A university control laboratory needs a small two-wheeled self-balancing robot for its courses. Student groups write balancing and steering code, try it on the floor, and see what the machine does. They need to see the electronics at work and reach the connectors. The laboratory adds its own radio settings and firmware, and repairs the robots itself with hand tools.

The robot runs indoors on dry, level floors, crosses loose cables and is often dropped out of balance. Students press on it when they set it down. A hand control must cut the drive even when the firmware hangs, and a short circuit or a flat battery must not ruin the pack. The laboratory already owns packs, chargers and spare wheels, so the robot has to take them. A pack is changed between groups without tools.

This is a low-priced product, and there is no money for tooling. The maker is a small mechanical and electronics workshop with machining, sheet metal, welding, cutting, printing and board assembly. Outside firms supply castings, mouldings, coatings and catalogue parts.

| Item | Target or limit |
|---|---|
| Volume | 10 a year |
| Size over everything, leads included | 300 mm wide, 120 mm deep, 260 mm high |
| Mass with pack | 1.2 kg at most |
| Speed on the level | 0.7 m/s at least |
| Lean it recovers from | 10° forward and back |
| Clearance under the body | 12 mm at least |
| Hand pressing on the top, wheels on the floor | 100 N |
| Wheel blocked at full drive | 0.6 N m at either wheel, no damage |
| Pack | lithium polymer, 11.1 V, 2,200 mAh, 116 × 34 × 17 mm, XT60 connector |
| Wheels | 85 × 35 mm, 12 mm hexagon, M4 centre screw |

## Design

## What the brief loads

Three cases size the robot.

- **Hand press.** 100 N on the top puts 50 N more on each wheel.
- **Blocked wheel.** 0.6 N m has to pass from the tyre through hub, gearmotor and bracket into the frame.
- **Balancing.** I expect about 1.1 kg in all, of which some 920 g is body. With its centre of mass an estimated 65 mm above the axle, a 10° lean gives 0.92 × 9.81 × 0.065 × sin 10° = 0.10 N m.

At ten a year, every piece I make must come from stock material or a printer, without a mould or die of its own.

## An open stack, with the pack on top

| Choice | Taken | Also weighed | Why it loses |
|---|---|---|---|
| Body | three clear plates on posts | closed printed box | hides the boards and puts every plug behind a cover |
| Pack | on the top plate | in the lower bay | the boards take 106 mm of a 162 mm plate, so a 116 mm pack needs another level, and changing it means reaching between posts |
| Drive | gearmotor straight onto the wheel | motor above, belt to a wheel on its own bearings | stronger bearings, but a shaft, two pulleys, a belt and a tensioner more on each side |
| Reduction | 30:1 | 50:1 | 111 rpm on 11.1 V gives only 0.49 m/s |

The high pack also slows the fall. Its 170 g, strap included, sits 188 mm above the axle and adds 0.17 × 0.188² = 0.0060 kg m². At 35 mm it would add 0.0002.

## Getting the motors under a low deck

The wheels are 85 × 35 mm hobby wheels, so the axle is 42.5 mm up. Each gearmotor with its encoder is 67.6 mm long. Two in line fit between mounting faces 180 mm apart and leave 44.8 mm between their caps.

The gearbox is 36.8 mm across, with its shaft 7 mm off centre. I turn the offset upward, so the motor hangs below the axle. The gearbox top is then 11.4 mm above the axle and fits under a deck at 16.5 mm. Turned the other way it would reach 25.4 mm and push the whole stack up. The price is floor clearance: the bracket's foot is the lowest point, 15.5 mm up.

## What each wheel needs and gets

| | Needed | Available |
|---|---|---|
| Speed | 0.7 m/s = 157 rpm | 185 rpm free on 11.1 V = 0.82 m/s |
| Torque against a 10° lean, both wheels | 0.10 N m | 2 × 0.18 = 0.36 N m rated |
| Thrust | grip ends near the robot's weight, 10.7 N | 0.36 / 0.0425 = 8.5 N rated |
| Blocked wheel | 0.6 N m | 0.6 N m at 1.85 A; the driver limits at 2.1 A, about 0.7 N m |

At 0.6 N m each, the wheels already push with 28 N, so a stronger motor would only spin the tyres.

The wheel overhangs on the gearbox bush. I set the mounting face close in, so the tyre's middle is only 22.5 mm from it. The tyre clears the bracket by 3 mm.

A brass hub joins the D shaft to the wheel's hexagon. Two set screws bear on the flat. At 0.6 N m each takes about 600 / (2 × 1.0) = 300 N at the edge of its tip, which an M3 thread holds.

## Posts that do not crack the acrylic

The wheels stand 37.5 mm outside the posts. A 100 N press therefore tilts each end of the frame with 50 × 37.5 = 1.9 N m, up to 0.94 N m for each of its two posts. The top deck, if held rigidly at its ends, puts the same into the upper posts: 100 × 150 / 8 = 1.9 N m an end.

On a bare 6.8 mm post face that moment would press the acrylic with 940 / 29 = 32 MPa. A 9 mm washer brings it to 940 / 70 = 13 MPa, so these go on the bottom and top decks.

The upper posts stand 7.5 mm inboard of the lower ones, so each post has its own fastening. On the middle deck a 9 mm washer would overlap the neighbouring 6.9 mm screw flange, so 7 mm washers go there.

The lower posts have studs that pass through the bottom deck into tapped holes in the motor brackets. One fastening thus clamps post, deck and bracket, and the stud's plain part locates them.

## Pieces and processes

| Piece | Material | Process | What that asks of the shape |
|---|---|---|---|
| Three decks | clear acrylic, 4 mm | laser cut | flat, holes only |
| Lower and upper posts | aluminium 6061-T6, 7 mm hexagon | sawn, turned, tapped | the bar's flats stay as spanner flats |
| Two bumpers | aluminium 6061-T6, 6 mm plate | sawn, milled, drilled | round ends; plastic would creep under the screws, which also clamp the top deck |
| Motor brackets | mild steel S235, 2 mm | laser cut, one bend, tapped, painted | 2 mm inside radius; threads plugged for coating |
| Hubs | brass C360, 12 mm hexagon | sawn, tapped, turned, reamed | the bar itself is the wheel's drive |
| Autopilot tray | PA12 | powder printed | no draft needed; 0.3 mm play where it meets the lid |
| Autopilot lid | clear acrylic resin | resin printed, polished | 1.8 mm pilot holes, as resin is more brittle than PA12 |
| Circuit boards | FR4 | etched and soldered | 44 mm wide in the lower bay |
| Foam pads, battery mat | foam, rubber | laser cut | self-adhesive |

Gearmotors, wheels, radios, connectors, strap, washers, standoffs and screws are bought.

## Electronics in two bays

Motor driver and power board stand on 10 mm standoffs in the lower bay, near the motors. The lower posts are 77 mm long, which leaves 50 mm above the tallest plug for finger and thumb; with 57 mm posts it would be a cramped 30 mm. The autopilot sits about 100 mm above the motors, which keeps its sensors away from their magnets. It rests on four foam pads against vibration. Both radios share that deck.

A 10 A fuse sits in the plus lead, in an in-line holder about 22 mm below the robot's XT60 plug. The power board carries a cut-off at 9.7 V and the stop switch at its rear edge. The switch turns off the board's main transistor, so it needs no firmware.

An arched two-wire lead feeds the driver. The eight-way link drops through a slot in the middle deck. Motor leads loop up past the front edge. The battery leads are tied to a lower post, and the XT60 pair hangs upright in front, where a hand finds it.

## Building and repairing it

1. Lay washers on the bottom deck, hold each bracket below, and drive in its two posts and two screws.
2. Fit the standoffs and both boards, with the battery lead and its fuse already soldered.
3. Fit gearmotors, hubs and wheels, in that order. The rim surrounds the set screws, so a loose hub means taking the wheel off.
4. Plug in the lower bay while it is open.
5. Screw the upper posts to the middle deck, each with a flat towards the hole beside it so that the next screw gets past, and set that deck on the lower posts.
6. Stick down autopilot and radios and plug them in.
7. Fit the top deck with the bumpers under its screws, then mat, pack and strap. Join the XT60 last.

Posts and standoffs are held by their flats while the screws with locking patches go in. For work on the lower bay, the XT60 and the leads between the bays come off, then the top deck, which covers the next screws, and then the middle deck, with four screws each.

## Check against the brief

The design below is still without the changes I ask for here, the wheel bearings above all. It cannot be released before they are in.

| Target | Verdict |
|---|---|
| 10 a year | met: no piece made here needs a mould or die |
| 300 × 120 × 260 mm | met: 260 wide, 100 deep over the bumpers, about 250 high to the balance plug, which still needs a clip to hold it there |
| 1.2 kg | not shown: 1.1 kg by estimate, without the wheel bearings; to be weighed with them |
| 0.7 m/s | to be tested: 0.82 m/s free, 0.72 just before the 9.7 V cut-off, which leaves hardly any torque to balance with, so the gearmotors need a smaller reduction |
| 10° lean | to be tested: torque is ample at low speed, but no balancing loop has run yet |
| 12 mm clearance | met: 15.5 mm, and no less while it balances |
| 100 N press | missed at the gearbox bush; the post joints hold 1.1 N m against 0.94 only at full clamp and are unproven, as is the top deck, see below |
| 0.6 N m blocked | to be tested: the hub's set screws hold by calculation, but the gears and the glued tyre are unproven |
| Pack, no tools | met: one strap and one connector |
| Wheels | met in size; whether the spare wheels' moulded sockets grip the hub without play is to be tested |
| See and reach the electronics | met: the lower boards show between the decks from front and back and the autopilot through its clear lid, and the lower plugs have 141 − 91 = 50 mm above them for a hand |
| Stop by hand | met without firmware; whether a hand finds the 2 mm lever between the wheels isn't shown, so it needs a larger control higher up |
| Short circuit or flat pack | guarded from the fuse below the XT60 plug on; missed for the pack's own leads before it, which the bumpers only shield; a flat pack is cut off at 9.7 / 3 = 3.2 V a cell, but the drain after that is still to be calculated |
| Falls | to be tested: the robot lands on tyres and bumpers, with the connector 6 mm clear of the floor by calculation as long as its leads hold it in place, see below |
| Low price | not costed; to be priced before release |
| Own firmware | open: it goes in through test pads inside the closed case; the USB socket behind the case's window isn't in the model yet and must be added |
| Loose cables | to be tested with the balancing loop; the laboratory has to name the thickest |

Weak spots I accept or still have to settle:

- **Gearbox bush.** I take its rating as about 10 N at 10 mm from the face, or 0.1 N m. Half the body's weight, 4.5 N, already gives 4.5 × 22.5 = 0.10 N m, and thrust or a cable underfoot adds to it, so the bush may wear early. The press gives 50 × 22.5 = 1.1 N m. That is eleven times the rating. Each hub must therefore run in a ball bearing held by the bracket; 6 mm of hub is free for it between set screws and rim, almost under the tyre's middle. How to line it up with the shaft, so that it does not load the bush itself, and still reach the set screws has to be worked out.
- **Post joints.** Acrylic limits tightening to 0.2 N m, about 330 N of clamp. On a post of 5 mm bar, over a 2.4 mm radius, that would hold 0.8 N m, and at 0.94 the post might rock on its edge. The posts are therefore of 7 mm bar, which holds 330 × 3.4 = 1.1 N m. A sixth less clamp, 275 N, would already bring that down to the 0.94 needed, and acrylic creeps under clamp. Metal bushes in the decks must therefore carry it, and a 100 N press has to prove the joints.
- **Top deck.** It sags 3 to 10 mm under 100 N at its middle, depending on how firmly the posts hold its ends. Bending reaches up to 100 × 150 / 4 / 112 = 33 MPa, much for laser-cut acrylic under repeated presses, so it needs a rib or a thicker plate.
- **Falls.** Hung out in front of the tyres, the connector and its leads would land first in a forward fall. The pair therefore hangs upright, at most 41.5 mm ahead of the axle, and two bars across the top deck reach 50 mm to the front and back. The tyres reach 42.5 mm. A fallen robot lies on tyres and bumpers, and at the plug's lower end the floor is then 42.5 + 7.5 × 130 / 181 = 48 mm out, 6 mm clear of it. The black lead below has only 4 mm. But the pair hangs on soft leads alone and may sag or swing across that gap. If it touches the floor in the fall tests, the leads below the plug have to be tied back to the upper post. What bumpers, posts and decks take in many falls has to be tested.
- **Clear lid.** The case screws cut their own thread in the resin. The first lid has to show that its bosses do not crack.
- **Pack leads.** A fuse on the power board would leave the whole lead up to it unguarded, so the 10 A fuse sits in the plus lead, right at the robot's XT60 plug. The pack's own leads stay unfused, so the bumpers have to shield them. Shielding stops no short: each pack needs a fuse at its cells, which the laboratory, as owner, has still to agree.

design.py (build123d, millimetres) builds the pieces and their assembly, and ends with product, the parts list, where each made piece names the folder of its shop programs. Its other words: bodies: what moves as one, the first standing still; joins: how the copies of a body hold; joints: a tree, each at 0 in the pose drawn; holds_by: the pair that keeps a setting, or hand, or load; flexible: thin and springy; rolls: how it runs on the floor; cables: drawn only; order: each copy with the way it comes from, and how far; show: about six seconds of the product at work; along: threaded on before the wire is fixed; in_place: wound, tied or threaded where it sits; yearly: how many are made in a year; spec: the ratings, loads, sizes and flows of such a product; drives: what moves each axis; balances: it walks, flies, swims or balances. Part 1 of 2:

FILE: design.py
"""Two-wheeled self-balancing robot: three acrylic decks on hexagon posts over two gearmotors.

The axle lies along y and the robot drives along x. The right wheel is at -y.
"""
from math import radians, sqrt, tan
from types import SimpleNamespace

from build123d import *


# Wheels, bought complete
TYRE_D, TYRE_W, TYRE_SHOULDER = 85, 35, 9
TYRE_WALL = 2.5
GROOVES, GROOVE_PITCH, GROOVE_W, GROOVE_DEPTH = 4, 6, 1.6, 1
TRACK = 225
AXLE_Z = TYRE_D / 2
RIM_D, RIM_WALL = 60, 2
RIM_LIP, RIM_LIP_W = 1, 1.5
SPOKES, SPOKE_W, SPOKE_DEPTH = 10, 3.2, 6
SPOKE_SINK, BOSS_SINK = 1, 3  # spokes and centre boss lie so far inside the tyre's face
RIM_BOSS_D, RIM_RECESS_D = 18, 10
RIM_WEB, RIM_SOCKET, RIM_GRIP = 3.5, 6, 0.05  # the moulded socket is so much under the hub's hexagon, which centres and drives it without play

# Gearmotor, 37 mm size with encoder
GEARBOX_D, GEARBOX_L = 36.8, 21.5
CAN_D, CAN_L = 34, 30.7
CAP_D, CAP_L, CAP_WALL, CAP_LEAD_AT = 34.8, 15.4, 1, 8
SHAFT_OFFSET = 7
SHAFT_D, SHAFT_PLAY, SHAFT_OVER_FLAT, SHAFT_L = 6, 0.02, 5.4, 22
BUSH_D, BUSH_H = 12, 6
FACE_PCD, FACE_THREAD = 31, 3
FACE_RECESS_D, FACE_RECESS, TIE_BOLT_PCD, TIE_BOLT_D = 24, 0.8, 30, 4.4
MOTOR_Y = 90  # mounting face from the robot's middle, close to the wheel to spare the gearbox's bush

# Hub, for the 12 mm wheel hexagon and M4 centre screw of hobby wheels
HUB_AF, HUB_L, HUB_LAND, HUB_CHAMFER = 12, 24, 11.5, 1.5
HUB_GAP, HUB_BORE_L, HUB_DRILL_D, HUB_DRILL_L = 0.5, 16.2, 5.8, 17
HUB_SET_SCREWS, SET_SCREW_L = (4.5, 10.5), 4
HUB_Y = MOTOR_Y + BUSH_H + HUB_GAP
RIM_SEAT = HUB_Y + HUB_L - TRACK / 2  # the hub's end, from the tyre's middle

# Frame
DECK_L, DECK_W, TOP_DECK_W, DECK_T, DECK_CORNER = 162, 50, 42, 4, 2
POST_AF, POST_LAND, LOWER_POST_L, UPPER_POST_L = 7, 6.8, 77, 70
BUMPER_L, BUMPER_W, BUMPER_T = 100, 8, 6  # reaches past the tyres, front and back
POST_THREAD, POST_DRILL = 8, 10.5
STUD_L, STUD_PLAIN, STUD_ROOT, STUD_HOLE = 8, 3.5, 0.2, 3.2  # the lower posts' studs screw into the brackets and locate them on the deck
POST_Y, LOWER_POST_X, UPPER_POST_X = 75, 19.5, 12
# A washer spreads each post's end on the acrylic: large ones on the bottom and top deck, where the posts bear the wheels' tilting moment
WASHER_BORE, LARGE_D, LARGE_T, SMALL_D, SMALL_T = 3.2, 9, 0.8, 7, 0.5  # ISO 7093 and ISO 7089
BOTTOM_Z = 59  # undersides of the three decks
MIDDLE_Z = BOTTOM_Z + DECK_T + LARGE_T + LOWER_POST_L + SMALL_T
TOP_Z = MIDDLE_Z + DECK_T + SMALL_T + UPPER_POST_L + LARGE_T
SLOT_AT, SLOT_L, SLOT_W = (-4, -12), 22, 8  # passes the eight-way plug through the middle deck
BRACKET_T, BRACKET_BEND, BRACKET_REACH, BRACKET_CHEEK, BRACKET_R = 2, 2, 29, 8, 20
BRACKET_TOP = BOTTOM_Z - AXLE_Z
BOLT_X, BOLT_Y = 17.5, 66
M3, M3_CLEAR, M3_CORE, M4, M4_CLEAR, M4_CORE = 3, 3.4, 2.5, 4, 4.5, 3.3
EDGE = 0.5  # lead-in chamfer

# Boards of the lower bay
BOARD_T, BOARD_W, BOARD_CORNER, BOARD_HOLE = 1.6, 44, 2, 3.2
STANDOFF_AF, STANDOFF_L = 5.5, 10
BOARD_Z = BOTTOM_Z + DECK_T + STANDOFF_L
DRIVER_L, DRIVER_Y = 66, -37
POWER_L, POWER_Y = 40, 24
DRIVER_HOLES = [(a * BOLT_X, y) for y in (-18, 27) for a in (-1, 1)]  # clear of the bracket below
POWER_HOLES = [(a * BOLT_X, b * 15) for b in (-1, 1) for a in (-1, 1)]

# Autopilot; its board's own origin is the middle of the case
CASE_L, CASE_W, CASE_H, CASE_CORNER, CASE_BEVEL = 62, 42, 14, 6, 1.2
CASE_WALL, CASE_FLOOR, CASE_LIP, CASE_LIP_H, CASE_PLAY = 2.2, 1.6, 1, 1.6, 0.3
CASE_BOSS_D, CASE_SCREW_SEAT, CASE_SCREW_D, CASE_SCREW_L = 5, 2.4, 2.2, 9.5
PILOT_Y = 39
PILOT_BOARD_L, PILOT_BOARD_W, PILOT_BOARD_Z, PILOT_HOLE = 57, 37, 5.6, 2.5
PILOT_HOLES = [(a * 14.5, b * 18) for b in (-1, 1) for a in (-1, 1)]
CASE_SEAM = PILOT_BOARD_Z + BOARD_T
LAMP_D, LAMP_H, LAMP_AT, LAMP_PITCH = 8, 11, (0, 13), 2.54
USB_X, USB_Z, USB_WINDOW = -2, CASE_SEAM + 1.3, (12, 9)  # clears the largest grip of a USB micro-B plug, 10.6 x 8.5
PAD_SIDE, PAD_T = 12, 3
SHELF_Z = MIDDLE_Z + DECK_T + PAD_T

# Radios: length along the axle, width, height
RADIO, RADIO_AT = (30, 22, 10), (-7, -55)
AERIAL_D, AERIAL_L, AERIAL_X = 7, 34, 0
RECEIVER, RECEIVER_AT = (28, 15, 10), (12.5, -56)
LINK_LAMP_D, LINK_LAMP_Y = 3, 6

# Battery
BATTERY_L, BATTERY_W, BATTERY_H, BATTERY_CORNER, BATTERY_Y = 116, 34, 17, 4, -5
SLEEVE_T = 0.5
CELLS, CELL_SEAM, END_TAPE_W, END_TAPE_T = 3, 0.6, 12, 0.3
MAT_L, MAT_W, MAT_T = 100, 26, 1
BATTERY_Z = TOP_Z + DECK_T + MAT_T
STRAP_W, STRAP_T, STRAP_Y = 20, 1.2, -25
RING_BAR, RING_L, RING_BARS = 2.4, 29, ((-22.6, 5.5), (-20.4, 13.5))  # bars from the middle of the pack's underside
XT60_W, XT60_T, XT60_PITCH, XT60_BACK, XT60_NOSE, XT60_SHELL, XT60_CUP = 16, 8, 7.2, 8, 7.5, 16, 4
XT60_CUP_D, SHRINK_L, SHRINK_T = 4.6, 10, 0.5
XT60_AT = (33.5, 68, 188.5)  # behind the line from tyres to bumpers
LEAD_FUSE_D, LEAD_FUSE_L, LEAD_FUSE_AT = 11, 40, (32, 65.5, 130)
BALANCE_AT, BALANCE_TURN = (32, 79, 239), (0, -65, 25)
LEAD_D, FEED_D, WIRE_D = 3, 2.2, 1.1  # AWG 16, 18 and 24
TIE_Z, TIE_W, TIE_T, TIE_SPAN = 89, 2.5, 1, 14.9

# Connectors
PH = SimpleNamespace(pitch=2, pin=0.5, drill=0.75, tail=3.4, ends=3.9, width=4.5, height=6, wall=0.5, floor=1.15, off=-0.55, plug=6.85)  # JST PH, 2 A: signals
XH = SimpleNamespace(pitch=2.5, pin=0.64, drill=0.95, tail=3.4, ends=4.9, width=5.75, height=7, wall=0.8, floor=2, off=-0.5, plug=7.8)  # JST XH, 3 A: motors, balance lead
VH = SimpleNamespace(pitch=3.96, pin=1.14, drill=1.7, tail=3.7, ends=3.9, width=6.8, height=10.9, wall=1.7, floor=3.2, off=-1.4, plug=13.3)  # JST VH, 10 A: motor supply
LATCH_W, LATCH_T, RAMP_H, CONTACT_GRIP = 5.4, 1, 9.4, 0.04
LEAD_PITCH, LEAD_DRILL, LEADS_AT = 6, 2.15, (0, 16)
FUSE_AT, FUSE_PINS, FUSE_DRILL = (4, -23.5), (3.4, 9.92), 1.78  # holder for a MINI blade fuse
FUSE_HOLDER_H, FUSE_FLOOR, FUSE_BLADE = 7.4, 0.4, 7.5
# ways, x, y and turn of each socket on its board
DRIVER_SOCKETS = {"link": (8, -4, 19, 0)}
MOTOR_SOCKETS = {"right": (6, 17.5, -5, 90), "left": (6, 17.5, 14, 90)}
POWER_SOCKETS = {"power": (6, -10.5, 3, 90)}
PILOT_SOCKETS = {"power": (6, -14.5, 4, 90), "telemetry": (4, -11, -10, 0), "gps": (4, 11, 0.5, 0), "i2c": (4, 11.5, 10, 0), "switch": (3, 9.5, 25, 0)}
PILOT_END_SOCKETS = {"link": (8, -4, -24.5, 0), "receiver": (3, 10, -24.5, 0)}
DRIVER_FEED, POWER_FEED = (2, 0, 27.5, 0), (2, 0, -13.5, 0)

# Stop switch, at the power board's rear edge
SWITCH_AT = (-19.5, -4, -90)
SWITCH_L, SWITCH_W, SWITCH_H, SWITCH_TRAVEL, SWITCH_LEVER = 8.6, 4.5, 4.4, 2, (2, 4, 1.5)
SWITCH_PITCH, SWITCH_DRILL, SWITCH_LEGS, SWITCH_LEG_DRILL = 2, 0.9, 8.2, 1.5

ON = (Align.CENTER, Align.CENTER, Align.MIN)
UNDER = (Align.CENTER, Align.CENTER, Align.MAX)
SIDES = (-1, 1)
LOWER_POSTS = [(a * LOWER_POST_X, b * POST_Y) for b in SIDES for a in SIDES]
UPPER_POSTS = [(a * UPPER_POST_X, b * POST_Y) for b in SIDES for a in SIDES]
BOARD_BOLTS = [(x, y + DRIVER_Y) for x, y in DRIVER_HOLES] + [(x, y + POWER_Y) for x, y in POWER_HOLES]
BRACKET_BOLTS = [(a * BOLT_X, b * BOLT_Y) for b in SIDES for a in SIDES]
BRACKET_TAPS = [(x, BRACKET_TOP, y - MOTOR_Y) for x, y in LOWER_POSTS + BRACKET_BOLTS if y > 0]
FACE_HOLES = [(p.position.X, p.position.Y - SHAFT_OFFSET) for p in PolarLocations(FACE_PCD / 2, 6)]
SIDE_ENTRY = Location((0, -0.25, PH.width / 2 - PH.off), (90, 0, 0))


def drill_point(d):
    return d / 2 / tan(radians(59))


def socket_length(ways, series=PH):
    return (ways - 1) * series.pitch + series.ends


def on_board(x, y, turn=0):
    return Location((x, y, BOARD_T), (0, 0, turn))


def pin_row(count, pitch, x, y, turn=0):
    """The pins of a connector on its board, pin 1 first."""
    return [tuple((on_board(x, y, turn) * Pos((k - (count - 1) / 2) * pitch, 0)).position)[:2] for k in range(count)]


def socket_drills(series, *sockets):
    return series.drill, [pin for ways, *place in sockets for pin in pin_row(ways, series.pitch, *place)]


# ---------------------------------------------------------------- frame

def make_bottom_deck():
    with BuildPart() as deck:
        with BuildSketch():
            RectangleRounded(DECK_W, DECK_L, DECK_CORNER)
            with Locations(*LOWER_POSTS):
                Circle(STUD_HOLE / 2, mode=Mode.SUBTRACT)
            with Locations(*BOARD_BOLTS, *BRACKET_BOLTS):
                Circle(M3_CLEAR / 2, mode=Mode.SUBTRACT)
        extrude(amount=DECK_T)
    return deck.part


def make_middle_deck():
    with BuildPart() as deck:
        with BuildSketch():
            RectangleRounded(DECK_W, DECK_L, DECK_CORNER)
            with Locations(*LOWER_POSTS, *UPPER_POSTS):
                Circle(M3_CLEAR / 2, mode=Mode.SUBTRACT)
            with Locations(SLOT_AT):
                SlotOverall(SLOT_L, SLOT_W, mode=Mode.SUBTRACT)
        extrude(amount=DECK_T)
    return deck.part


def make_top_deck():
    with BuildPart() as deck:
        with BuildSketch():
            RectangleRounded(TOP_DECK_W, DECK_L, DECK_CORNER)
            with Locations(*UPPER_POSTS):
                Circle(M3_CLEAR / 2, mode=Mode.SUBTRACT)
        extrude(amount=DECK_T)
    return deck.part


def post(length, tapped):
    """Hexagon bar, chamfered at both ends, and tapped M3 from the faces at these heights."""
    land = POST_LAND / 2
    with BuildPart() as bar:
        with BuildSketch():
            RegularPolygon(POST_AF / sqrt(3), 6)
        extrude(amount=length)
        with BuildSketch(Plane.XZ):
            Polygon((0, 0), (land, 0), (land + 1, 1), (land + 1, length - 1), (land, length), (0, length), align=None)
        revolve(axis=Axis.Z, mode=Mode.INTERSECT)
        for z in tapped:
            with BuildSketch(Plane((0, 0, z), (1, 0, 0), (0, 1 if z else -1, 0))):
                Polygon((0, 0), (M3 / 2 + 0.2, 0), (M3 / 2, 0.2), (M3 / 2, POST_THREAD), (M3_CORE / 2, POST_THREAD), (M3_CORE / 2, POST_DRILL),
                        (0, POST_DRILL + drill_point(M3_CORE)), align=None)
            revolve(axis=Axis.Z, mode=Mode.SUBTRACT)
    return bar.part


def make_lower_post():
    """Male-female; the plain part of its stud is a pilot in the bottom deck."""
    with BuildPart() as bar:
        add(post(LOWER_POST_L, [LOWER_POST_L]))
        Cylinder(M3 / 2, STUD_L, align=UNDER)
        chamfer(bar.edges().group_by(Axis.Z)[0], EDGE)
        fillet(bar.edges().filter_by(GeomType.CIRCLE).filter_by_position(Axis.Z, 0, 0).sort_by(SortBy.RADIUS)[0], STUD_ROOT)
    return bar.part


def make_upper_post():
    """Stands with a flat towards the deck screw beside it, which has to pass."""
    return post(UPPER_POST_L, [0, UPPER_POST_L])


def make_bumper():
    """A bar across each end of the top deck, under the heads of the deck's screws."""
    with BuildPart() as bumper:
        with BuildSketch():
            SlotOverall(BUMPER_L, BUMPER_W)
        extrude(amount=BUMPER_T)
        chamfer(bumper.edges().group_by(Axis.Z)[-1], EDGE)
        chamfer(bumper.edges().group_by(Axis.Z)[0], EDGE)
        with Locations(*[(a * UPPER_POST_X, 0, 0) for a in SIDES]):
            Cylinder(M3_CLEAR / 2, BUMPER_T, align=ON, mode=Mode.SUBTRACT)
    return bumper.part


def bracket_face():
    """The bracket's upright, up to where the bend begins; the origin is on the motor's shaft."""
    top = BRACKET_TOP - BRACKET_T - BRACKET_BEND
    with BuildSketch() as face:
        with BuildLine():
            cheek = Polyline((0, top), (DECK_W / 2, top), (DECK_W / 2, top - BRACKET_CHEEK))
            foot = CenterArc((0, -SHAFT_OFFSET), BRACKET_R, -90, 75)
            Line(cheek @ 1, foot @ 1)
            mirror(about=Plane.YZ)
        make_face()
        Circle(BUSH_D / 2 + 0.2, mode=Mode.SUBTRACT)
        with Locations(*FACE_HOLES):
            Circle(M3_CLEAR / 2, mode=Mode.SUBTRACT)
    return face.sketch


def bracket_flange():
    """The part under the deck, from where the bend ends; y runs inward from the motor's face."""
    with BuildSketch() as flange:
        with Locations((0, BRACKET_BEND)):
            Rectangle(DECK_W, BRACKET_REACH - BRACKET_BEND, align=(Align.CENTER, Align.MIN))
        fillet(flange.vertices().group_by(Axis.Y)[-1], DECK_CORNER)
    return flange.sketch


def make_motor_bracket():
    under = BRACKET_TOP - BRACKET_T
    with BuildPart() as bracket:
        extrude(bracket_face(), BRACKET_T, dir=(0, 0, 1))
        extrude(Plane((0, under, 0), (1, 0, 0), (0, 1, 0)) * bracket_flange(), BRACKET_T, dir=(0, 1, 0))
        with BuildSketch(Plane.XZ.offset(BRACKET_BEND - under)):
            Rectangle(DECK_W, BRACKET_T, align=(Align.CENTER, Align.MIN))
        revolve(axis=Axis((0, under - BRACKET_BEND, -BRACKET_BEND), (-1, 0, 0)), revolution_arc=90)
        with Locations(*[Location(at, (-90, 0, 0)) for at in BRACKET_TAPS]):
            Hole(M3 / 2, BRACKET_T)
    return bracket.part


# ---------------------------------------------------------------- wheels: z is the axle and points outward

def make_hub():
    """Bored for the gearmotor's 6 mm D shaft; two set screws bear on the flat."""
    land, bevel = HUB_LAND / 2, HUB_CHAMFER
    with BuildPart() as hub:
        with BuildSketch():
            RegularPolygon(HUB_AF / 2, 6, major_radius=False)
        extrude(amount=HUB_L)
        with BuildSketch(Plane.XZ):
            Polygon((SHAFT_D / 2 + 0.3, 0), (land, 0), (land + bevel, bevel), (land + bevel, HUB_L - bevel), (land, HUB_L), (M4 / 2 + 0.2, HUB_L), (M4 / 2, HUB_L - 0.2),
                    (M4 / 2, HUB_DRILL_L + drill_point(HUB_DRILL_D - M4)), (HUB_DRILL_D / 2, HUB_DRILL_L), (HUB_DRILL_D / 2, HUB_BORE_L),
                    (SHAFT_D / 2, HUB_BORE_L), (SHAFT_D / 2, 0.3), align=None)
        revolve(axis=Axis.Z, mode=Mode.INTERSECT)
        with Locations(*[Location((0, 0, z), (-90, 0, 0)) for z in HUB_SET_SCREWS]):
            Cylinder(M3 / 2, HUB_AF, align=ON, mode=Mode.SUBTRACT)
    return hub.part


def make_rim():
    half, seat, inside = TYRE_W / 2, RIM_D / 2, RIM_D / 2 - RIM_WALL
    boss, nose, spoke = RIM_BOSS_D / 2, half - BOSS_SINK, half - SPOKE_SINK
    with BuildSketch() as windows:
        Circle(inside - 0.5)
        Circle(boss + 1, mode=Mode.SUBTRACT)
        with PolarLocations(0, SPOKES):
            Rectangle(seat, SPOKE_W, align=(Align.MIN, Align.CENTER), mode=Mode.SUBTRACT)
        fillet(windows.vertices(), 1.2)
    with BuildPart() as rim:
        with BuildSketch(Plane.XZ):
            Polygon((inside, -half), (seat + RIM_LIP, -half), (seat + RIM_LIP, RIM_LIP_W - half), (seat, RIM_LIP_W - half),
                    (seat, half - RIM_LIP_W), (seat + RIM_LIP, half - RIM_LIP_W), (seat + RIM_LIP, half), (inside, half), align=None)
            Polygon((0, RIM_SEAT - RIM_SOCKET), (boss, RIM_SEAT - RIM_SOCKET), (boss, nose - 1 - SPOKE_DEPTH), (inside, spoke - SPOKE_DEPTH),
                    (inside, spoke), (boss, nose - 1), (boss - 1, nose), (0, nose), align=None)
        revolve(axis=Axis.Z)
        extrude(windows.sketch, half, dir=(0, 0, 1), mode=Mode.SUBTRACT)
        with BuildSketch(Plane.XY.offset(RIM_SEAT)):  # 12 mm wheel hexagon
            RegularPolygon((HUB_AF - RIM_GRIP) / 2, 6, major_radius=False)
        extrude(amount=-RIM_SOCKET, mode=Mode.SUBTRACT)
        chamfer(rim.edges().filter_by(GeomType.LINE).filter_by_position(Axis.Z, RIM_SEAT - RIM_SOCKET - 0.01, RIM_SEAT - RIM_SOCKET + 0.01), EDGE)
        with Locations((0, 0, nose)):
            CounterBoreHole(M4_CLEAR / 2, RIM_RECESS_D / 2, nose - RIM_SEAT - RIM_WEB)
    return rim.part


def tyre_section(wall=0):
    """The tyre's outline, radius along x; with wall, that of the room inside."""
    with BuildSketch() as section:
        with Locations((RIM_D / 2, 0)):
            Rectangle((TYRE_D - RIM_D) / 2 - wall, TYRE_W - 2 * wall, align=(Align.MIN, Align.CENTER))
        fillet(section.vertices().group_by(Axis.X)[-1], TYRE_SHOULDER - wall)
    return section.sketch


def make_tyre():
    with BuildPart() as tyre:
        with BuildSketch(Plane.XZ):
            add(tyre_section())
            add(tyre_section(TYRE_WALL), mode=Mode.SUBTRACT)
            with Locations(*[(RIM_D / 2, s * (TYRE_W - TYRE_WALL - RIM_LIP_W) / 2) for s in SIDES]):  # beads
                Rectangle(TYRE_WALL, TYRE_WALL + RIM_LIP_W, align=(Align.MIN, Align.CENTER))
            with Locations(*[(RIM_D / 2, s * (TYRE_W - RIM_LIP_W) / 2) for s in SIDES]):  # room for the rim's lips
                Rectangle(RIM_LIP, RIM_LIP_W, align=(Align.MIN, Align.CENTER), mode=Mode.SUBTRACT)
            with Locations((TYRE_D / 2, 0)), GridLocations(0, GROOVE_PITCH, 1, GROOVES):
                SlotOverall(2 * GROOVE_DEPTH, GROOVE_W, mode=Mode.SUBTRACT)
        revolve(axis=Axis.Z)
    return tyre.part


def make_tyre_insert():  # a foam ring between the beads carries the tread
    with BuildPart() as insert:
        with BuildSketch(Plane.XZ):
            add(tyre_section(TYRE_WALL))
            Rectangle(TYRE_D, TYRE_W - 2 * (TYRE_WALL + RIM_LIP_W), mode=Mode.INTERSECT)
        revolve(axis=Axis.Z)
    return insert.part


def make_gearmotor():
    """The fixed part of the bought unit: gearbox, can and encoder board. The shaft is on z, the face on z = 0."""
    back = -GEARBOX_L - CAN_L
    with BuildPart() as motor:
        with Locations((0, -SHAFT_OFFSET, 0)):
            Cylinder(GEARBOX_D / 2, GEARBOX_L, align=UNDER)
            chamfer(motor.edges().filter_by(GeomType.CIRCLE), 0.3)
            with Locations((0, 0, -GEARBOX_L)):
                Cylinder(CAN_D / 2 - 1, 0.6, align=UNDER)
            with Locations((0, 0, back)):
                Cylinder(CAN_D / 2, CAN_L - 0.6, align=ON)
                Cylinder(5, 2.5, align=UNDER)  # rear bearing
            with Locations((0, 0, back - 2.5)):
                Cylinder(CAP_D / 2 - CAP_WALL - 0.5, BOARD_T, align=UNDER)  # encoder board
                Cylinder(1, 6, align=UNDER)
                with PolarLocations(9.5, 2, 45, 90):
                    Box(1.6, 4, 8, align=UNDER)  # Hall sensors, a quarter of a cycle apart
            with Locations((0, 0, back - 6.5)):
                Cylinder(7.5, 4, align=UNDER)  # magnet disc
        with BuildSketch():  # crescent recess round the bush
            with Locations((0, -SHAFT_OFFSET)):
                Circle(FACE_RECESS_D / 2)
            Circle(BUSH_D / 2 + 2, mode=Mode.SUBTRACT)
        extrude(amount=-FACE_RECESS, mode=Mode.SUBTRACT)
        with Locations((0, -SHAFT_OFFSET, 0)), PolarLocations(TIE_BOLT_PCD / 2, 3, -90):  # sunk heads of the gearbox's own screws
            Cylinder(TIE_BOLT_D / 2, 0.4, align=UNDER, mode=Mode.SUBTRACT)
            with PolarLocations(0, 2, 0, 180):
                Box(TIE_BOLT_D / 2, 0.6, 1.4, align=UNDER, mode=Mode.SUBTRACT)
        Cylinder(BUSH_D / 2, BUSH_H, align=ON)
        chamfer(motor.edges().group_by(Axis.Z)[-1], 0.3)
        Cylinder(SHAFT_D / 2 + 0.02, 2 * BUSH_H, mode=Mode.SUBTRACT)
        with Locations(*FACE_HOLES):
            Cylinder(M3 / 2, FACE_THREAD + 1, align=UNDER, mode=Mode.SUBTRACT)
    return motor.part


def make_encoder_cap():
    """Rim on z = 0; the six leads leave through the slot at +x."""
    with BuildPart() as cap:
        Cylinder(CAP_D / 2, CAP_L, align=UNDER)
        fillet(cap.edges().group_by(Axis.Z)[0], 1)
        Cylinder(CAP_D / 2 - CAP_WALL, CAP_L - CAP_WALL, align=UNDER, mode=Mode.SUBTRACT)
        with Locations((CAP_D / 2, 0, -CAP_LEAD_AT)):
            Box(4 * CAP_WALL, 2.4, 8.6, mode=Mode.SUBTRACT)
    return cap.part


def make_output_shaft():
    with BuildPart() as shaft:
        with Locations((0, 0, SHAFT_L)):
            Cylinder((SHAFT_D - SHAFT_PLAY) / 2, SHAFT_L + BUSH_H - 0.1, align=UNDER)
        chamfer(shaft.edges().group_by(Axis.Z)[-1], EDGE)
        with Locations((0, SHAFT_OVER_FLAT - SHAFT_D / 2, BUSH_H + HUB_GAP)):
            Box(SHAFT_D, SHAFT_D, SHAFT_L, align=(Align.CENTER, Align.MIN, Align.MIN), mode=Mode.SUBTRACT)
    return shaft.part


# ---------------------------------------------------------------- boards

def bare_board(width, length, corner, drills):
    with BuildPart() as board:
        with BuildSketch():
            RectangleRounded(width, length, corner)
            for d, places in drills:
                with Locations(*places):
                    Circle(d / 2, mode=Mode.SUBTRACT)
        extrude(amount=BOARD_T)
    return board.part


def make_driver_board():
    fuse = [(FUSE_AT[0] + a * FUSE_PINS[0] / 2, FUSE_AT[1] + b * FUSE_PINS[1] / 2) for a in SIDES for b in SIDES]
    return bare_board(BOARD_W, DRIVER_L, BOARD_CORNER, [(BOARD_HOLE, DRIVER_HOLES), (FUSE_DRILL, fuse), socket_drills(PH, *DRIVER_SOCKETS.values()),
                                                        socket_drills(XH, *MOTOR_SOCKETS.values()), socket_drills(VH, DRIVER_FEED)])


def make_power_board():
    return bare_board(BOARD_W, POWER_L, BOARD_CORNER, [(BOARD_HOLE, POWER_HOLES), (LEAD_DRILL, pin_row(2, LEAD_PITCH, *LEADS_AT)),
                                                       socket_drills(PH, *POWER_SOCKETS.values()), socket_drills(VH, POWER_FEED),
                                                       (SWITCH_DRILL, pin_row(3, SWITCH_PITCH, *SWITCH_AT)), (SWITCH_LEG_DRILL, pin_row(2, SWITCH_LEGS, *SWITCH_AT))])


def make_autopilot_board():
    pins = socket_drills(PH, *PILOT_SOCKETS.values(), *PILOT_END_SOCKETS.values())
    return bare_board(PILOT_BOARD_W, PILOT_BOARD_L, CASE_CORNER - CASE_WALL, [(PILOT_HOLE, PILOT_HOLES), pins, (0.9, pin_row(2, LAMP_PITCH, *LAMP_AT))])


# ---------------------------------------------------------------- autopilot case; tray and lid share one origin

def case_outline(inset=0):
    with BuildSketch() as outline:
        RectangleRounded(CASE_W - 2 * inset, CASE_L - 2 * inset, CASE_CORNER - inset)
    return outline.sketch


def case_windows():
    """The openings in both end walls: one for the two side-entry sockets, one for the USB plug."""
    ends = [x + s * (socket_length(ways) / 2 + 2 * CASE_PLAY) for ways, x, *_ in PILOT_END_SOCKETS.values() for s in SIDES]
    with BuildPart() as windows:
        with Locations(((min(ends) + max(ends)) / 2, -CASE_L / 2, CASE_SEAM - CASE_PLAY)):
            Box(max(ends) - min(ends), 3 * CASE_WALL, PH.width + 3 * CASE_PLAY, align=ON)
        with Locations((USB_X, CASE_L / 2, USB_Z)):
            Box(USB_WINDOW[0], 3 * CASE_WALL, USB_WINDOW[1])
            Box(USB_WINDOW[0], 2 * CASE_BEVEL, CASE_H, align=ON)  # takes away the bevel's thin edge above it
    return windows.part


def make_autopilot_tray():
    with BuildPart() as tray:
        extrude(case_outline(), CASE_SEAM)
        chamfer(tray.edges().group_by(Axis.Z)[0], EDGE)
        extrude(case_outline(CASE_WALL - CASE_LIP), CASE_SEAM + CASE_LIP_H)  # locates the lid
        extrude(Pos(0, 0, CASE_FLOOR) * case_outline(CASE_WALL), CASE_H, mode=Mode.SUBTRACT)
        with Locations(*PILOT_HOLES):
            Cylinder(CASE_BOSS_D / 2, PILOT_BOARD_Z, align=ON)
            Cylinder(CASE_BOSS_D / 2 + 1.2, CASE_SCREW_SEAT + CASE_FLOOR, align=ON)
        with Locations(*[Location((x, y, 0), (180, 0, 0)) for x, y in PILOT_HOLES]):
            CounterBoreHole(PILOT_HOLE / 2, 2.4, CASE_SCREW_SEAT)
        add(case_windows(), mode=Mode.SUBTRACT)
    return tray.part


def make_autopilot_lid():
    """Its wall stops short of the tray's, so that the screws clamp the board between the bosses."""
    seam = Pos(0, 0, CASE_SEAM)
    with BuildPart() as lid:
        extrude(Pos(0, 0, CASE_SEAM + CASE_PLAY) * case_outline(), CASE_H - CASE_SEAM - CASE_PLAY)
        chamfer(lid.edges().group_by(Axis.Z)[-1], CASE_BEVEL)
        extrude(seam * case_outline(CASE_WALL), CASE_H - CASE_SEAM - CASE_FLOOR, mode=Mode.SUBTRACT)
        extrude(seam * case_outline(CASE_WALL - CASE_LIP - CASE_PLAY), CASE_LIP_H + CASE_PLAY, mode=Mode.SUBTRACT)
        with Locations(*[(x, y, CASE_SEAM) for x, y in PILOT_HOLES]):
            Cylinder(CASE_BOSS_D / 2, CASE_H - CASE_SEAM - 1, align=ON)
            Cylinder(0.9, CASE_SCREW_SEAT + CASE_SCREW_L + 0.7 - CASE_SEAM, align=ON, mode=Mode.SUBTRACT)  # pilot for the tapping screw
        with BuildSketch(Plane.XY.offset(CASE_H)):
            for ways, x, y, turn in PILOT_SOCKETS.values():
                with Locations(Location((x, y), turn) * Pos(0, PH.off)):
                    Rectangle(socket_length(ways) + 3 * CASE_PLAY, PH.width + 3 * CASE_PLAY)
            with Locations(LAMP_AT):
                Circle(LAMP_D / 2 + CASE_PLAY)
        extrude(amount=-CASE_FLOOR, mode=Mode.SUBTRACT)
        add(case_windows(), mode=Mode.SUBTRACT)
    return lid.part


def make_foam_pad():
    with BuildPart() as pad:
        with BuildSketch():
            RectangleRounded(PAD_SIDE, PAD_SIDE, 1)
        extrude(amount=PAD_T)
    return pad.part


def make_battery_mat():
    with BuildPart() as mat:
        with BuildSketch():
            RectangleRounded(MAT_W, MAT_L, 3)
        extrude(amount=MAT_T)
    return mat.part


# ---------------------------------------------------------------- bought electrics

def shroud(ways, series=PH):
    """The mating half of a JST PH or XH socket: pins along x, mouth toward +z, key slot at +y."""
    length = socket_length(ways, series)
    with BuildPart() as body:
        with Locations((0, series.off, 0)):
            Box(length, series.width, series.height, align=ON)
        with Locations((0, series.off, series.floor)):
            Box(length - 2 * series.wall, series.width - 2 * series.wall, series.height, align=ON, mode=Mode.SUBTRACT)
        with Locations((0, series.off + series.width / 2, series.floor + 0.85)):
            Box((ways - 1) * series.pitch - 1, 3 * series.wall, series.height, align=ON, mode=Mode.SUBTRACT)
        with GridLocations(series.pitch, 0, ways, 1):
            Cylinder(series.pin / 2, series.height - 1, align=ON)
    return body.part


def make_socket(ways, series=PH):
    with BuildPart() as socket:
        add(shroud(ways, series))
        with GridLocations(series.pitch, 0, ways, 1):
            Cylinder(series.pin / 2, series.tail, align=UNDER)
    return socket.part


def make_side_socket(ways):
    with BuildPart() as socket:
        add(SIDE_ENTRY * shroud(ways))
        with Locations((0, 0.5, 0)):
            Box(socket_length(ways), 1.6, PH.width - 1, align=ON)
        with GridLocations(PH.pitch, 0, ways, 1):
            Cylinder(PH.pin / 2, PH.tail, align=UNDER)
    return socket.part


def make_plug(ways, series=PH):
    """Drawn where it sits in its shroud."""
    length, top = socket_length(ways, series), series.floor + series.plug
    with BuildPart() as plug:
        with Locations((0, series.off, series.floor)):
            Box(length - 2 * series.wall, series.width - 2 * series.wall, series.plug, align=ON)
        chamfer(plug.edges().group_by(Axis.Z)[0], 0.3)
        with Locations((0, series.off, top)):
            Box(length, series.width, 1, align=UNDER)  # grip
        with Locations((0, series.off + series.width / 2, top)):
            Box((ways - 1) * series.pitch - 1.2, 2 * series.wall, 5.5, align=(Align.CENTER, Align.MAX, Align.MAX))  # key
        with GridLocations(series.pitch, 0, ways, 1):
            Cylinder(series.pin / 2, series.height - 0.5, align=ON, mode=Mode.SUBTRACT)
            with Locations((0, 0, top)):
                Cylinder(WIRE_D / 2 + 0.15, 2, align=UNDER, mode=Mode.SUBTRACT)
    return plug.part


def make_feed_socket():
    """JST VH header: two square posts, and at +y the ramp that keys and latches the plug."""
    with BuildPart() as socket:
        with Locations((0, VH.off, 0)):
            Box(socket_length(2, VH), VH.width, VH.floor, align=ON)
        with Locations((0, VH.off + VH.width / 2, 0)):
            Box(LATCH_W, VH.wall, RAMP_H, align=(Align.CENTER, Align.MIN, Align.MIN))
        chamfer(socket.edges().group_by(Axis.Z)[-1].sort_by(Axis.Y)[-1], LATCH_T)
        with Locations((0, 0, -VH.tail)), GridLocations(VH.pitch, 0, 2, 1):
            Box(VH.pin, VH.pin, VH.tail + VH.height, align=ON)
    return socket.part


def make_feed_plug():
    """Drawn where it sits on its header."""
    top, back = VH.floor + VH.plug, VH.off + VH.width / 2
    with BuildPart() as plug:
        with Locations((0, VH.off, VH.floor)):
            Box(socket_length(2, VH), VH.width, VH.plug, align=ON)
        chamfer(plug.edges().group_by(Axis.Z)[0], 0.3)
        with Locations((0, back, VH.height)):
            Box(LATCH_W, VH.wall, 1.5, align=(Align.CENTER, Align.MIN, Align.MIN))
        with Locations((0, back + VH.wall, top)):
            Box(LATCH_W, LATCH_T, VH.height, align=(Align.CENTER, Align.MIN, Align.MAX))  # latch, without its barb
        with GridLocations(VH.pitch, 0, 2, 1):
            Box(VH.pin, VH.pin - CONTACT_GRIP, VH.height + 0.5, align=ON, mode=Mode.SUBTRACT)  # spring contacts, narrower than the posts
            with Locations((0, 0, top)):
                Cylinder(FEED_D / 2 + 0.15, 4, align=UNDER, mode=Mode.SUBTRACT)
    return plug.part


def make_stop_switch():
    """Right-angle slide switch in a steel frame; its lever points to -y."""
    lever_l, _, lever_t = SWITCH_LEVER
    with BuildPart() as body:
        Box(SWITCH_L, SWITCH_W, SWITCH_H, align=ON)
        with Locations((0, -SWITCH_W / 2, SWITCH_H / 2)):
            Box(lever_l + SWITCH_TRAVEL, 2, lever_t + 0.2, mode=Mode.SUBTRACT)
        with GridLocations(SWITCH_PITCH, 0, 3, 1):
            Box(0.6, 0.4, 3.2, align=UNDER)
        with GridLocations(SWITCH_LEGS, 0, 2, 1):
            Box(0.3, 1.1, 3, align=UNDER)  # legs of the frame
    return body.part


def make_stop_lever():
    """Drawn at the -x end of its travel: the robot runs."""
    length, reach, thickness = SWITCH_LEVER
    with BuildPart() as lever:
        with Locations((-SWITCH_TRAVEL / 2, 0.95 - SWITCH_W / 2, SWITCH_H / 2)):
            Box(length, reach + 0.95, thickness, align=(Align.CENTER, Align.MAX, Align.CENTER))
    return lever.part


def make_fuse_holder():
    with BuildPart() as holder:
        Box(6.7, 16, FUSE_HOLDER_H, align=ON)
        with GridLocations(*FUSE_PINS, 2, 2):
            Cylinder(0.7, 3, align=UNDER)
        with Locations((0, 0, FUSE_FLOOR)), GridLocations(0, 8.1, 1, 2):
            Box(0.74, 2.8, FUSE_BLADE, align=ON, mode=Mode.SUBTRACT)  # spring clips, narrower than the 0.8 blades
    return holder.part


def make_fuse():
    with BuildPart() as fuse:
        Box(3, 10.9, 8.8, align=ON)
        with Locations((0, 0, 8.8)):
            Box(3.8, 10.9, 1.8, align=UNDER)
        with GridLocations(0, 8.1, 1, 2):
            Box(0.8, 2.8, FUSE_BLADE, align=UNDER)
    return fuse.part


def make_status_lamp():
    with BuildPart() as lamp:
        Cylinder(LAMP_D / 2, LAMP_H, align=ON)
        fillet(lamp.edges().group_by(Axis.Z)[-1], LAMP_D / 2 - 0.5)
        Cylinder(LAMP_D / 2 + 0.5, 2, align=ON)
        with GridLocations(LAMP_PITCH, 0, 2, 1):
            Cylinder(0.3, PH.tail, align=UNDER)
    return lamp.part


def port(size):
    """Where the shroud lies in the inner end of a radio's case."""
    return Location((0, size[0] / 2 - PH.height, size[2] / 2), (-90, 0, 0))


def radio_case(size, ways):
    length, width, height = size
    with BuildPart() as case:
        Box(width, length, height, align=ON)
        fillet(case.edges().filter_by(Axis.Z), 2)
        chamfer(case.edges().group_by(Axis.Z)[-1], 0.8)
        with BuildSketch(Plane.XY.offset(2)):  # seam of its two halves
            Rectangle(width + 2, length + 2)
            RectangleRounded(width - 0.6, length - 0.6, 1.7, mode=Mode.SUBTRACT)
        extrude(amount=0.3, mode=Mode.SUBTRACT)
        with Locations(port(size) * Pos(0, PH.off)):
            Box(socket_length(ways), PH.width, PH.height, align=ON, mode=Mode.SUBTRACT)
        add(port(size) * shroud(ways))
    return case.part


def make_telemetry_radio():
    return radio_case(RADIO, PILOT_SOCKETS["telemetry"][0])


def make_receiver():
    with BuildPart() as receiver:
        add(radio_case(RECEIVER, PILOT_END_SOCKETS["receiver"][0]))
        with Locations((0, LINK_LAMP_Y, RECEIVER[2])):
            Cylinder(LINK_LAMP_D / 2, 1.5, align=UNDER, mode=Mode.SUBTRACT)
    return receiver.part


def make_link_lamp():
    with BuildPart() as lamp:
        Cylinder(LINK_LAMP_D / 2, 3)
        fillet(lamp.edges().group_by(Axis.Z)[-1], 1.2)
    return lamp.part


def make_aerial():
    with BuildPart() as aerial:
        Cone(AERIAL_D / 2, AERIAL_D / 2 - 0.5, AERIAL_L, align=ON)
        fillet(aerial.edges().group_by(Axis.Z)[-1], 2)
        Cylinder(AERIAL_D / 2 + 0.5, 8, align=ON)  # SMA coupling
    return aerial.part


def pack(inset):
    with BuildPart() as block:
        with Locations((0, 0, BATTERY_H / 2)):
            Box(BATTERY_W - 2 * inset, BATTERY_L - 2 * inset, BATTERY_H - 2 * inset)
        fillet(block.edges().filter_by(Axis.Y), BATTERY_CORNER - inset)
        fillet(block.faces().filter_by(Plane.XZ).edges(), 1.5 - inset)
    return block.part


def make_battery():
    """Three pouch cells, one on another, with a band of tape over each end."""
    height = BATTERY_H - 2 * SLEEVE_T
    with BuildPart() as cells:
        add(pack(SLEEVE_T))
        with Locations(*[(0, s * (BATTERY_L / 2 - SLEEVE_T), SLEEVE_T + k * height / CELLS) for s in SIDES for k in range(1, CELLS)]):
            Box(BATTERY_W, 2 * CELL_SEAM, CELL_SEAM, mode=Mode.SUBTRACT)
        with Locations((0, 0, BATTERY_H / 2)):
            Box(END_TAPE_W, BATTERY_L - 2 * (SLEEVE_T - END_TAPE_T), BATTERY_H - 4)
    return cells.part


def make_battery_sleeve():
    """Shrunk over the cells, open at both ends."""
    with BuildPart() as sleeve:
        add(pack(0))
        add(pack(SLEEVE_T), mode=Mode.SUBTRACT)
        with BuildSketch(Plane.XZ):
            with Locations((0, BATTERY_H / 2)):
                RectangleRounded(BATTERY_W - 4, BATTERY_H - 4, BATTERY_CORNER)
        extrude(amount=BATTERY_L, both=True, mode=Mode.SUBTRACT)
    return sleeve.part


def strap_loop(grow):
    """The outline round pack and top deck, from the middle of the pack's underside."""
    top, deck = BATTERY_H + grow, TOP_DECK_W / 2 + grow
    shoulder = BATTERY_W / 2 - 0.65 + 0.8 * grow
    with BuildSketch() as loop:
        Polygon((-deck, -MAT_T - DECK_T - grow), (deck, -MAT_T - DECK_T - grow), (deck, -MAT_T + 0.1 * grow), (shoulder, top), (-shoulder, top), (-deck, -MAT_T + 0.1 * grow), align=None)
        fillet(loop.vertices().group_by(Axis.Y)[-1], BATTERY_CORNER + grow)
        if grow:
            fillet(loop.vertices().group_by(Axis.Y)[0], grow)
    return loop.sketch


def make_strap():
    """Sewn to the ring's lower bar, led round deck and pack, through the ring and back onto itself."""
    (low_x, low), (high_x, high) = RING_BARS
    with BuildPart() as strap:
        with BuildSketch(Plane.XZ):
            add(strap_loop(2 * STRAP_T))
            with Locations((0, high)):
                Rectangle(2 * DECK_W, BATTERY_H, align=(Align.CENTER, Align.MIN), mode=Mode.INTERSECT)
            add(strap_loop(STRAP_T))
            with Locations((low_x, (low + high) / 2)):
                Rectangle(BATTERY_W / 2, high - low, mode=Mode.SUBTRACT)
            with Locations(*RING_BARS):
                Circle(RING_BAR / 2 + STRAP_T)
            add(strap_loop(0), mode=Mode.SUBTRACT)
        extrude(amount=STRAP_W / 2, both=True)
        add(strap_ring())
    return strap.part


def strap_ring():
    low, high = (Vector(x, 0, z) for x, z in RING_BARS)
    span = (high - low).length
    with BuildPart() as ring:
        with BuildLine(Plane((low + high) / 2, (0, 1, 0), (high - low).cross(Vector(0, 1, 0)))) as path:
            FilletPolyline(*[(a * (RING_L - RING_BAR) / 2, b * span / 2) for a, b in ((-1, -1), (1, -1), (1, 1), (-1, 1))], radius=2, close=True)
        with BuildSketch(Plane(low, z_dir=(0, 1, 0))):
            Circle(RING_BAR / 2)
        sweep(path=path.wire())
    return ring.part


def xt60_outline(inset=0):
    """Keyed by two cut corners at the minus pole."""
    with BuildSketch() as outline:
        Rectangle(XT60_W - 2 * inset, XT60_T - 2 * inset)
        chamfer(outline.vertices().group_by(Axis.X)[-1], 2.6 - inset / 2)
    return outline.sketch


def make_xt60_socket():
    """The battery's half; it meets the other on z = 0."""
    with BuildPart() as socket:
        extrude(xt60_outline(), XT60_BACK)
        extrude(xt60_outline(0.8), -XT60_NOSE)
        with Locations(*[(0, s * XT60_T / 2, XT60_BACK / 2) for s in SIDES]), GridLocations(2.4, 0, 4, 1):
            Box(1.2, 0.8, XT60_BACK - 3, mode=Mode.SUBTRACT)  # finger grip
        with GridLocations(XT60_PITCH, 0, 2, 1):
            Cylinder(1.75, XT60_NOSE, align=UNDER, mode=Mode.SUBTRACT)
            with Locations((0, 0, XT60_BACK)):
                Cylinder(XT60_CUP_D / 2, XT60_CUP, align=ON)
                Cylinder(LEAD_D / 2 + 0.1, XT60_CUP, align=ON, mode=Mode.SUBTRACT)
    return socket.part


def make_xt60_plug():
    with BuildPart() as plug:
        extrude(xt60_outline(), -XT60_SHELL)
        extrude(xt60_outline(0.8), -XT60_NOSE, mode=Mode.SUBTRACT)
        with Locations(*[(0, s * XT60_T / 2, XT60_BACK / 2 - XT60_SHELL) for s in SIDES]), GridLocations(2.4, 0, 4, 1):
            Box(1.2, 0.8, XT60_BACK - 3, mode=Mode.SUBTRACT)
        with GridLocations(XT60_PITCH, 0, 2, 1):
            with Locations((0, 0, -1)):
                Cylinder(1.75, XT60_NOSE, align=UNDER)
            with Locations((0, 0, -XT60_SHELL)):
                Cylinder(XT60_CUP_D / 2, XT60_CUP, align=UNDER)
                Cylinder(LEAD_D / 2 + 0.1, XT60_CUP, align=UNDER, mode=Mode.SUBTRACT)
    return plug.part


def make_shrink_sleeve():
    """As shrunk over a solder cup and its lead, from the connector's housing on."""
    cup, lead = XT60_CUP_D / 2 + 0.02, LEAD_D / 2 + 0.1
    with BuildPart() as sleeve:
        with BuildSketch(Plane.XZ):
            Polygon((cup, 0), (cup + SHRINK_T, 0), (cup + SHRINK_T, XT60_CUP + 0.2), (lead + SHRINK_T, XT60_CUP + 1.7), (lead + SHRINK_T, SHRINK_L),
                    (lead, SHRINK_L), (lead, XT60_CUP + 1.5), (cup, XT60_CUP), align=None)
        revolve(axis=Axis.Z)
    return sleeve.part


def make_lead_fuse():
    """In-line holder with its cartridge inside; the plus lead enters at one end and leaves at the other."""
    with BuildPart() as holder:
        Cylinder(LEAD_FUSE_D / 2, LEAD_FUSE_L)
        chamfer(holder.edges().filter_by(GeomType.CIRCLE), 1.5)
        with Locations(*[(0, 0, s * LEAD_FUSE_L / 2) for s in SIDES]):
            Cylinder(LEAD_D / 2 + 0.15, 4, mode=Mode.SUBTRACT)
    return holder.part


def make_balance_plug():
    with BuildPart() as plug:
        Box(3 * XH.pitch + 3.2, 4.1, XH.plug, align=ON)
        with Locations((0, 0.5, XH.plug)):
            Box(3 * XH.pitch + 4.8, 5.1, 1, align=UNDER)
        with Locations((0, 2.2, 1)), GridLocations(3 * XH.pitch, 0, 2, 1):
            Box(0.8, 1.2, XH.plug - 1.5, align=ON)  # keys
        with GridLocations(XH.pitch, 0, 4, 1):
            Box(1, 1, 3, align=ON, mode=Mode.SUBTRACT)
            with Locations((0, 0, XH.plug)):
                Cylinder(WIRE_D / 2 + 0.15, 2, align=UNDER, mode=Mode.SUBTRACT)
    return plug.part


def make_cable_tie():
    """Drawn slantwise round a post and the two battery leads that cross it."""
    depth = POST_AF + LEAD_D + 0.2
    with BuildPart() as tie:
        with BuildSketch():
            RectangleRounded(TIE_SPAN + 2 * TIE_T, depth + 2 * TIE_T, 1 + TIE_T)
            RectangleRounded(TIE_SPAN, depth, 1, mode=Mode.SUBTRACT)
        extrude(amount=TIE_W / 2, both=True)
        with Locations((TIE_SPAN / 2 + 0.5, 1.5, 0)):
            Box(3.6, 5, 4.7, align=(Align.MIN, Align.CENTER, Align.CENTER))
    return tie.part


# ---------------------------------------------------------------- standard fasteners

def make_pan_screw(d, length, head_d, head_h):
    with BuildPart() as screw:
        Cylinder(head_d / 2, head_h, align=ON)
        fillet(screw.edges().group_by(Axis.Z)[-1], head_h * 0.55)
        with Locations((0, 0, head_h)), PolarLocations(0, 2, 0, 180):
            Box(head_d / 2, d / 5, head_h * 0.6, align=UNDER, mode=Mode.SUBTRACT)
        Cylinder(d / 2, length, align=UNDER)
        chamfer(screw.edges().group_by(Axis.Z)[0], d * 0.12)
    return screw.part


def make_flanged_screw(d, length, head_d, head_h, key, flange_d):
    with BuildPart() as screw:
        with BuildSketch(Plane.XZ):
            with BuildLine():
                side = Polyline((key * 0.65, head_h), (0, head_h), (0, -length), (d * 0.38, -length), (d / 2, d * 0.12 - length), (d / 2, 0), (head_d / 2, 0), (head_d / 2, head_h * 0.15))
                RadiusArc(side @ 0, side @ 1, head_d / 2)
            make_face()
        revolve(axis=Axis.Z)
        Cylinder(flange_d / 2, 0.7, align=ON)
        with BuildSketch(Plane.XY.offset(head_h)):
            RegularPolygon(key / 2, 6, major_radius=False)
        extrude(amount=-head_h * 0.6, mode=Mode.SUBTRACT)
    return screw.part


def make_set_screw():
    with BuildPart() as screw:
        Cylinder(M3 / 2, SET_SCREW_L, align=UNDER)
        chamfer(screw.edges().group_by(Axis.Z)[0], 0.36)
        with BuildSketch():
            RegularPolygon(0.75, 6, major_radius=False)
        extrude(amount=-1.2, mode=Mode.SUBTRACT)
    return screw.part


def make_standoff():
    with BuildPart() as standoff:
        Cylinder(0.59 * STANDOFF_AF, STANDOFF_L, align=ON)
        chamfer(standoff.edges().filter_by(GeomType.CIRCLE), 0.08 * STANDOFF_AF)
        with BuildSketch():
            RegularPolygon(STANDOFF_AF / 2, 6, major_radius=False, rotation=30)
            Circle(M3 / 2, mode=Mode.SUBTRACT)
        extrude(amount=STANDOFF_L, mode=Mode.INTERSECT)
    return standoff.part


def make_ring(bore, outside, height):
    with BuildPart() as ring:
        Cylinder(outside / 2, height, align=ON)
        Cylinder(bore / 2, height, align=ON, mode=Mode.SUBTRACT)
    return ring.part


# ---------------------------------------------------------------- places

def axle(side, out):
    """On the axle, so far out to one side; z points outward and y up."""
    return Plane((0, side * out, AXLE_Z), (-side, 0, 0), (0, side, 0)).location


def from_below(x, y, z):
    return Location((x, y, z), (180, 0, 0))


def cap_place(side):
    """Both caps are clocked so that their leads leave toward +x."""
    return Plane((0, side * (MOTOR_Y - GEARBOX_L - CAN_L), AXLE_Z - SHAFT_OFFSET), (1, 0, 0), (0, side, 0)).location


def cup_place(pole, end):
    """The root of a solder cup of the XT60 pair, z along its lead: pole -1 is plus; end 1 is the battery's."""
    x = pole * XT60_PITCH / 2
    return XT60 * (Pos(x, 0, XT60_BACK) if end > 0 else from_below(x, 0, -XT60_SHELL))

DRIVER, POWER, CASE = Pos(0, DRIVER_Y, BOARD_Z), Pos(0, POWER_Y, BOARD_Z), Pos(0, PILOT_Y, SHELF_Z)
PILOT = CASE * Pos(0, 0, PILOT_BOARD_Z)
RADIO_PLACE, RECEIVER_PLACE = Pos(*RADIO_AT, SHELF_Z), Pos(*RECEIVER_AT, SHELF_Z)
XT60, BALANCE = Location(XT60_AT), Location(BALANCE_AT, BALANCE_TURN)
FEED_PLUGS = [DRIVER * on_board(*DRIVER_FEED[1:]), POWER * on_board(*POWER_FEED[1:])]
MOTOR_PLUGS = [DRIVER * on_board(*place) for _, *place in MOTOR_SOCKETS.values()]
SWITCH = POWER * on_board(*SWITCH_AT)
AT_DRIVER, AT_POWER, AT_PILOT, AT_PILOT_END = ({name: board * on_board(*place) for name, (_, *place) in sockets.items()}
                                               for board, sockets in ((DRIVER, DRIVER_SOCKETS), (POWER, POWER_SOCKETS), (PILOT, PILOT_SOCKETS), (PILOT, PILOT_END_SOCKETS)))
PLUGS_8 = [AT_DRIVER["link"], AT_PILOT_END["link"] * SIDE_ENTRY]
PLUGS_6 = [AT_POWER["power"], AT_PILOT["power"]]
PLUGS_4 = [AT_PILOT["telemetry"], RADIO_PLACE * port(RADIO)]
PLUGS_3 = [AT_PILOT_END["receiver"] * SIDE_ENTRY, RECEIVER_PLACE * port(RECEIVER)]
PADS = [(a * 8, PILOT_Y + b * 23) for b in SIDES for a in SIDES] + [(x, y + b * 7) for x, y in (RADIO_AT, RECEIVER_AT) for b in SIDES]
TIED_Y = POST_Y - POST_AF / 2 - LEAD_D / 2 - 0.1
# Thread and length of the flanged screws. The lower posts are tightened to 0.2 N m, which the acrylic bears, and the screws in the decks
# to 0.2 N m over the running torque of their locking patch, with the post or standoff held by its hexagon
FLANGED = {"Board screw": (M3, 6), "Standoff screw": (M3, 8), "Bracket screw": (M3, 8), "Deck screw": (M3, 10), "Bumper screw": (M3, 16), "Wheel screw": (M4, 10)}
FLANGED_HEADS = {M3: (5.2, 1.65, 2, 6.9), M4: (7.2, 2.2, 2.5, 9.2)}  # ISO 7380-2: head, height, key, flange

if __name__ == "__main__":
    lower_post, upper_post, bracket, pad = make_lower_post(), make_upper_post(), make_motor_bracket(), make_foam_pad()
    bumper = make_bumper()
    motor, cap, shaft = make_gearmotor(), make_encoder_cap(), make_output_shaft()
    hub, rim, tyre, insert = make_hub(), make_rim(), make_tyre(), make_tyre_insert()
    screw = {name: make_flanged_screw(d, length, *FLANGED_HEADS[d]) for name, (d, length) in FLANGED.items()}
    m3x5, tapping = make_pan_screw(M3, 5, 5.6, 2.4), make_pan_screw(CASE_SCREW_D, CASE_SCREW_L, 4.2, 1.8)
    large_washer, small_washer = make_ring(WASHER_BORE, LARGE_D, LARGE_T), make_ring(WASHER_BORE, SMALL_D, SMALL_T)
    set_screw, standoff, sleeve = make_set_screw(), make_standoff(), make_shrink_sleeve()
    socket, plug = ({ways: make(ways) for ways in (3, 4, 6, 8)} for make in (make_socket, make_plug))
    motor_socket, motor_plug, feed_socket, feed_plug = make_socket(6, XH), make_plug(6, XH), make_feed_socket(), make_feed_plug()
    assembly = Compound(children=[
        Location((0, 0, BOTTOM_Z)) * make_bottom_deck(),  # Bottom deck-1
        Location((0, 0, MIDDLE_Z)) * make_middle_deck(),  # Middle deck-1
        Location((0, 0, TOP_Z)) * make_top_deck(),  # Top deck-1
        *[Location((x, y, BOTTOM_Z + DECK_T + LARGE_T)) * lower_post for x, y in LOWER_POSTS],  # Lower post
        *[Location((x, y, MIDDLE_Z + DECK_T + SMALL_T), (0, 0, 30)) * upper_post for x, y in UPPER_POSTS],  # Upper post
        *[Location((x, y, BOTTOM_Z + DECK_T)) * large_washer for x, y in LOWER_POSTS],  # Large washer
        *[from_below(x, y, TOP_Z) * large_washer for x, y in UPPER_POSTS],  # Large washer
        *[from_below(x, y, MIDDLE_Z) * small_washer for x, y in LOWER_POSTS],  # Small washer
        *[Location((x, y, MIDDLE_Z + DECK_T)) * small_washer for x, y in UPPER_POSTS],  # Small washer
        *[Location((x, y, BOTTOM_Z + DECK_T)) * screw["Bracket screw"] for x, y in BRACKET_BOLTS],  # Bracket screw
        *[from_below(x, y, MIDDLE_Z) * screw["Deck screw"] for x, y in UPPER_POSTS],  # Deck screw
        *[Location((x, y, MIDDLE_Z + DECK_T)) * screw["Deck screw"] for x, y in LOWER_POSTS],  # Deck screw
        *[Location((0, b * POST_Y, TOP_Z + DECK_T)) * bumper for b in SIDES],  # Bumper
        *[Location((x, y, TOP_Z + DECK_T + BUMPER_T)) * screw["Bumper screw"] for x, y in UPPER_POSTS],  # Bumper screw
        *[axle(s, MOTOR_Y) * bracket for s in SIDES],  # Motor bracket
        *[axle(s, MOTOR_Y) * motor for s in SIDES],  # Gearmotor
        *[cap_place(s) * cap for s in SIDES],  # Encoder cap
        *[axle(s, MOTOR_Y) * shaft for s in SIDES],  # Output shaft
        *[axle(s, MOTOR_Y + BRACKET_T) * Pos(x, y) * m3x5 for s in SIDES for x, y in FACE_HOLES],  # Motor screw
        *[axle(s, HUB_Y) * hub for s in SIDES],  # Hub
        *[axle(s, HUB_Y + z) * Location((0, SHAFT_OVER_FLAT - SHAFT_D / 2 + SET_SCREW_L, 0), (-90, 0, 0)) * set_screw for s in SIDES for z in HUB_SET_SCREWS],  # Set screw
        *[axle(s, TRACK / 2) * rim for s in SIDES],  # Rim
        *[axle(s, TRACK / 2) * tyre for s in SIDES],  # Tyre
        *[axle(s, TRACK / 2) * insert for s in SIDES],  # Tyre insert
        *[axle(s, HUB_Y + HUB_L + RIM_WEB) * screw["Wheel screw"] for s in SIDES],  # Wheel screw
        DRIVER * make_driver_board(),  # Driver board-1
        POWER * make_power_board(),  # Power board-1
        *[Location((x, y, BOTTOM_Z + DECK_T)) * standoff for x, y in BOARD_BOLTS],  # Standoff
        *[from_below(x, y, BOTTOM_Z) * screw["Standoff screw"] for x, y in BOARD_BOLTS],  # Standoff screw
        *[Location((x, y, BOARD_Z + BOARD_T)) * screw["Board screw"] for x, y in BOARD_BOLTS],  # Board screw
        *[place * feed_socket for place in FEED_PLUGS],  # Feed socket
        *[place * feed_plug for place in FEED_PLUGS],  # Feed plug
        *[place * motor_socket for place in MOTOR_PLUGS],  # Motor socket
        *[place * motor_plug for place in MOTOR_PLUGS],  # Motor plug
        SWITCH * make_stop_switch(),  # Stop switch-1
        SWITCH * make_stop_lever(),  # Stop lever-1
        DRIVER * on_board(*FUSE_AT) * make_fuse_holder(),  # Fuse holder-1
        DRIVER * on_board(*FUSE_AT) * Pos(0, 0, FUSE_FLOOR + FUSE_BLADE) * make_fuse(),  # Fuse-1
        *[Location((x, y, MIDDLE_Z + DECK_T)) * pad for x, y in PADS],  # Foam pad
        CASE * make_autopilot_tray(),  # Autopilot tray-1
        CASE * make_autopilot_lid(),  # Autopilot lid-1
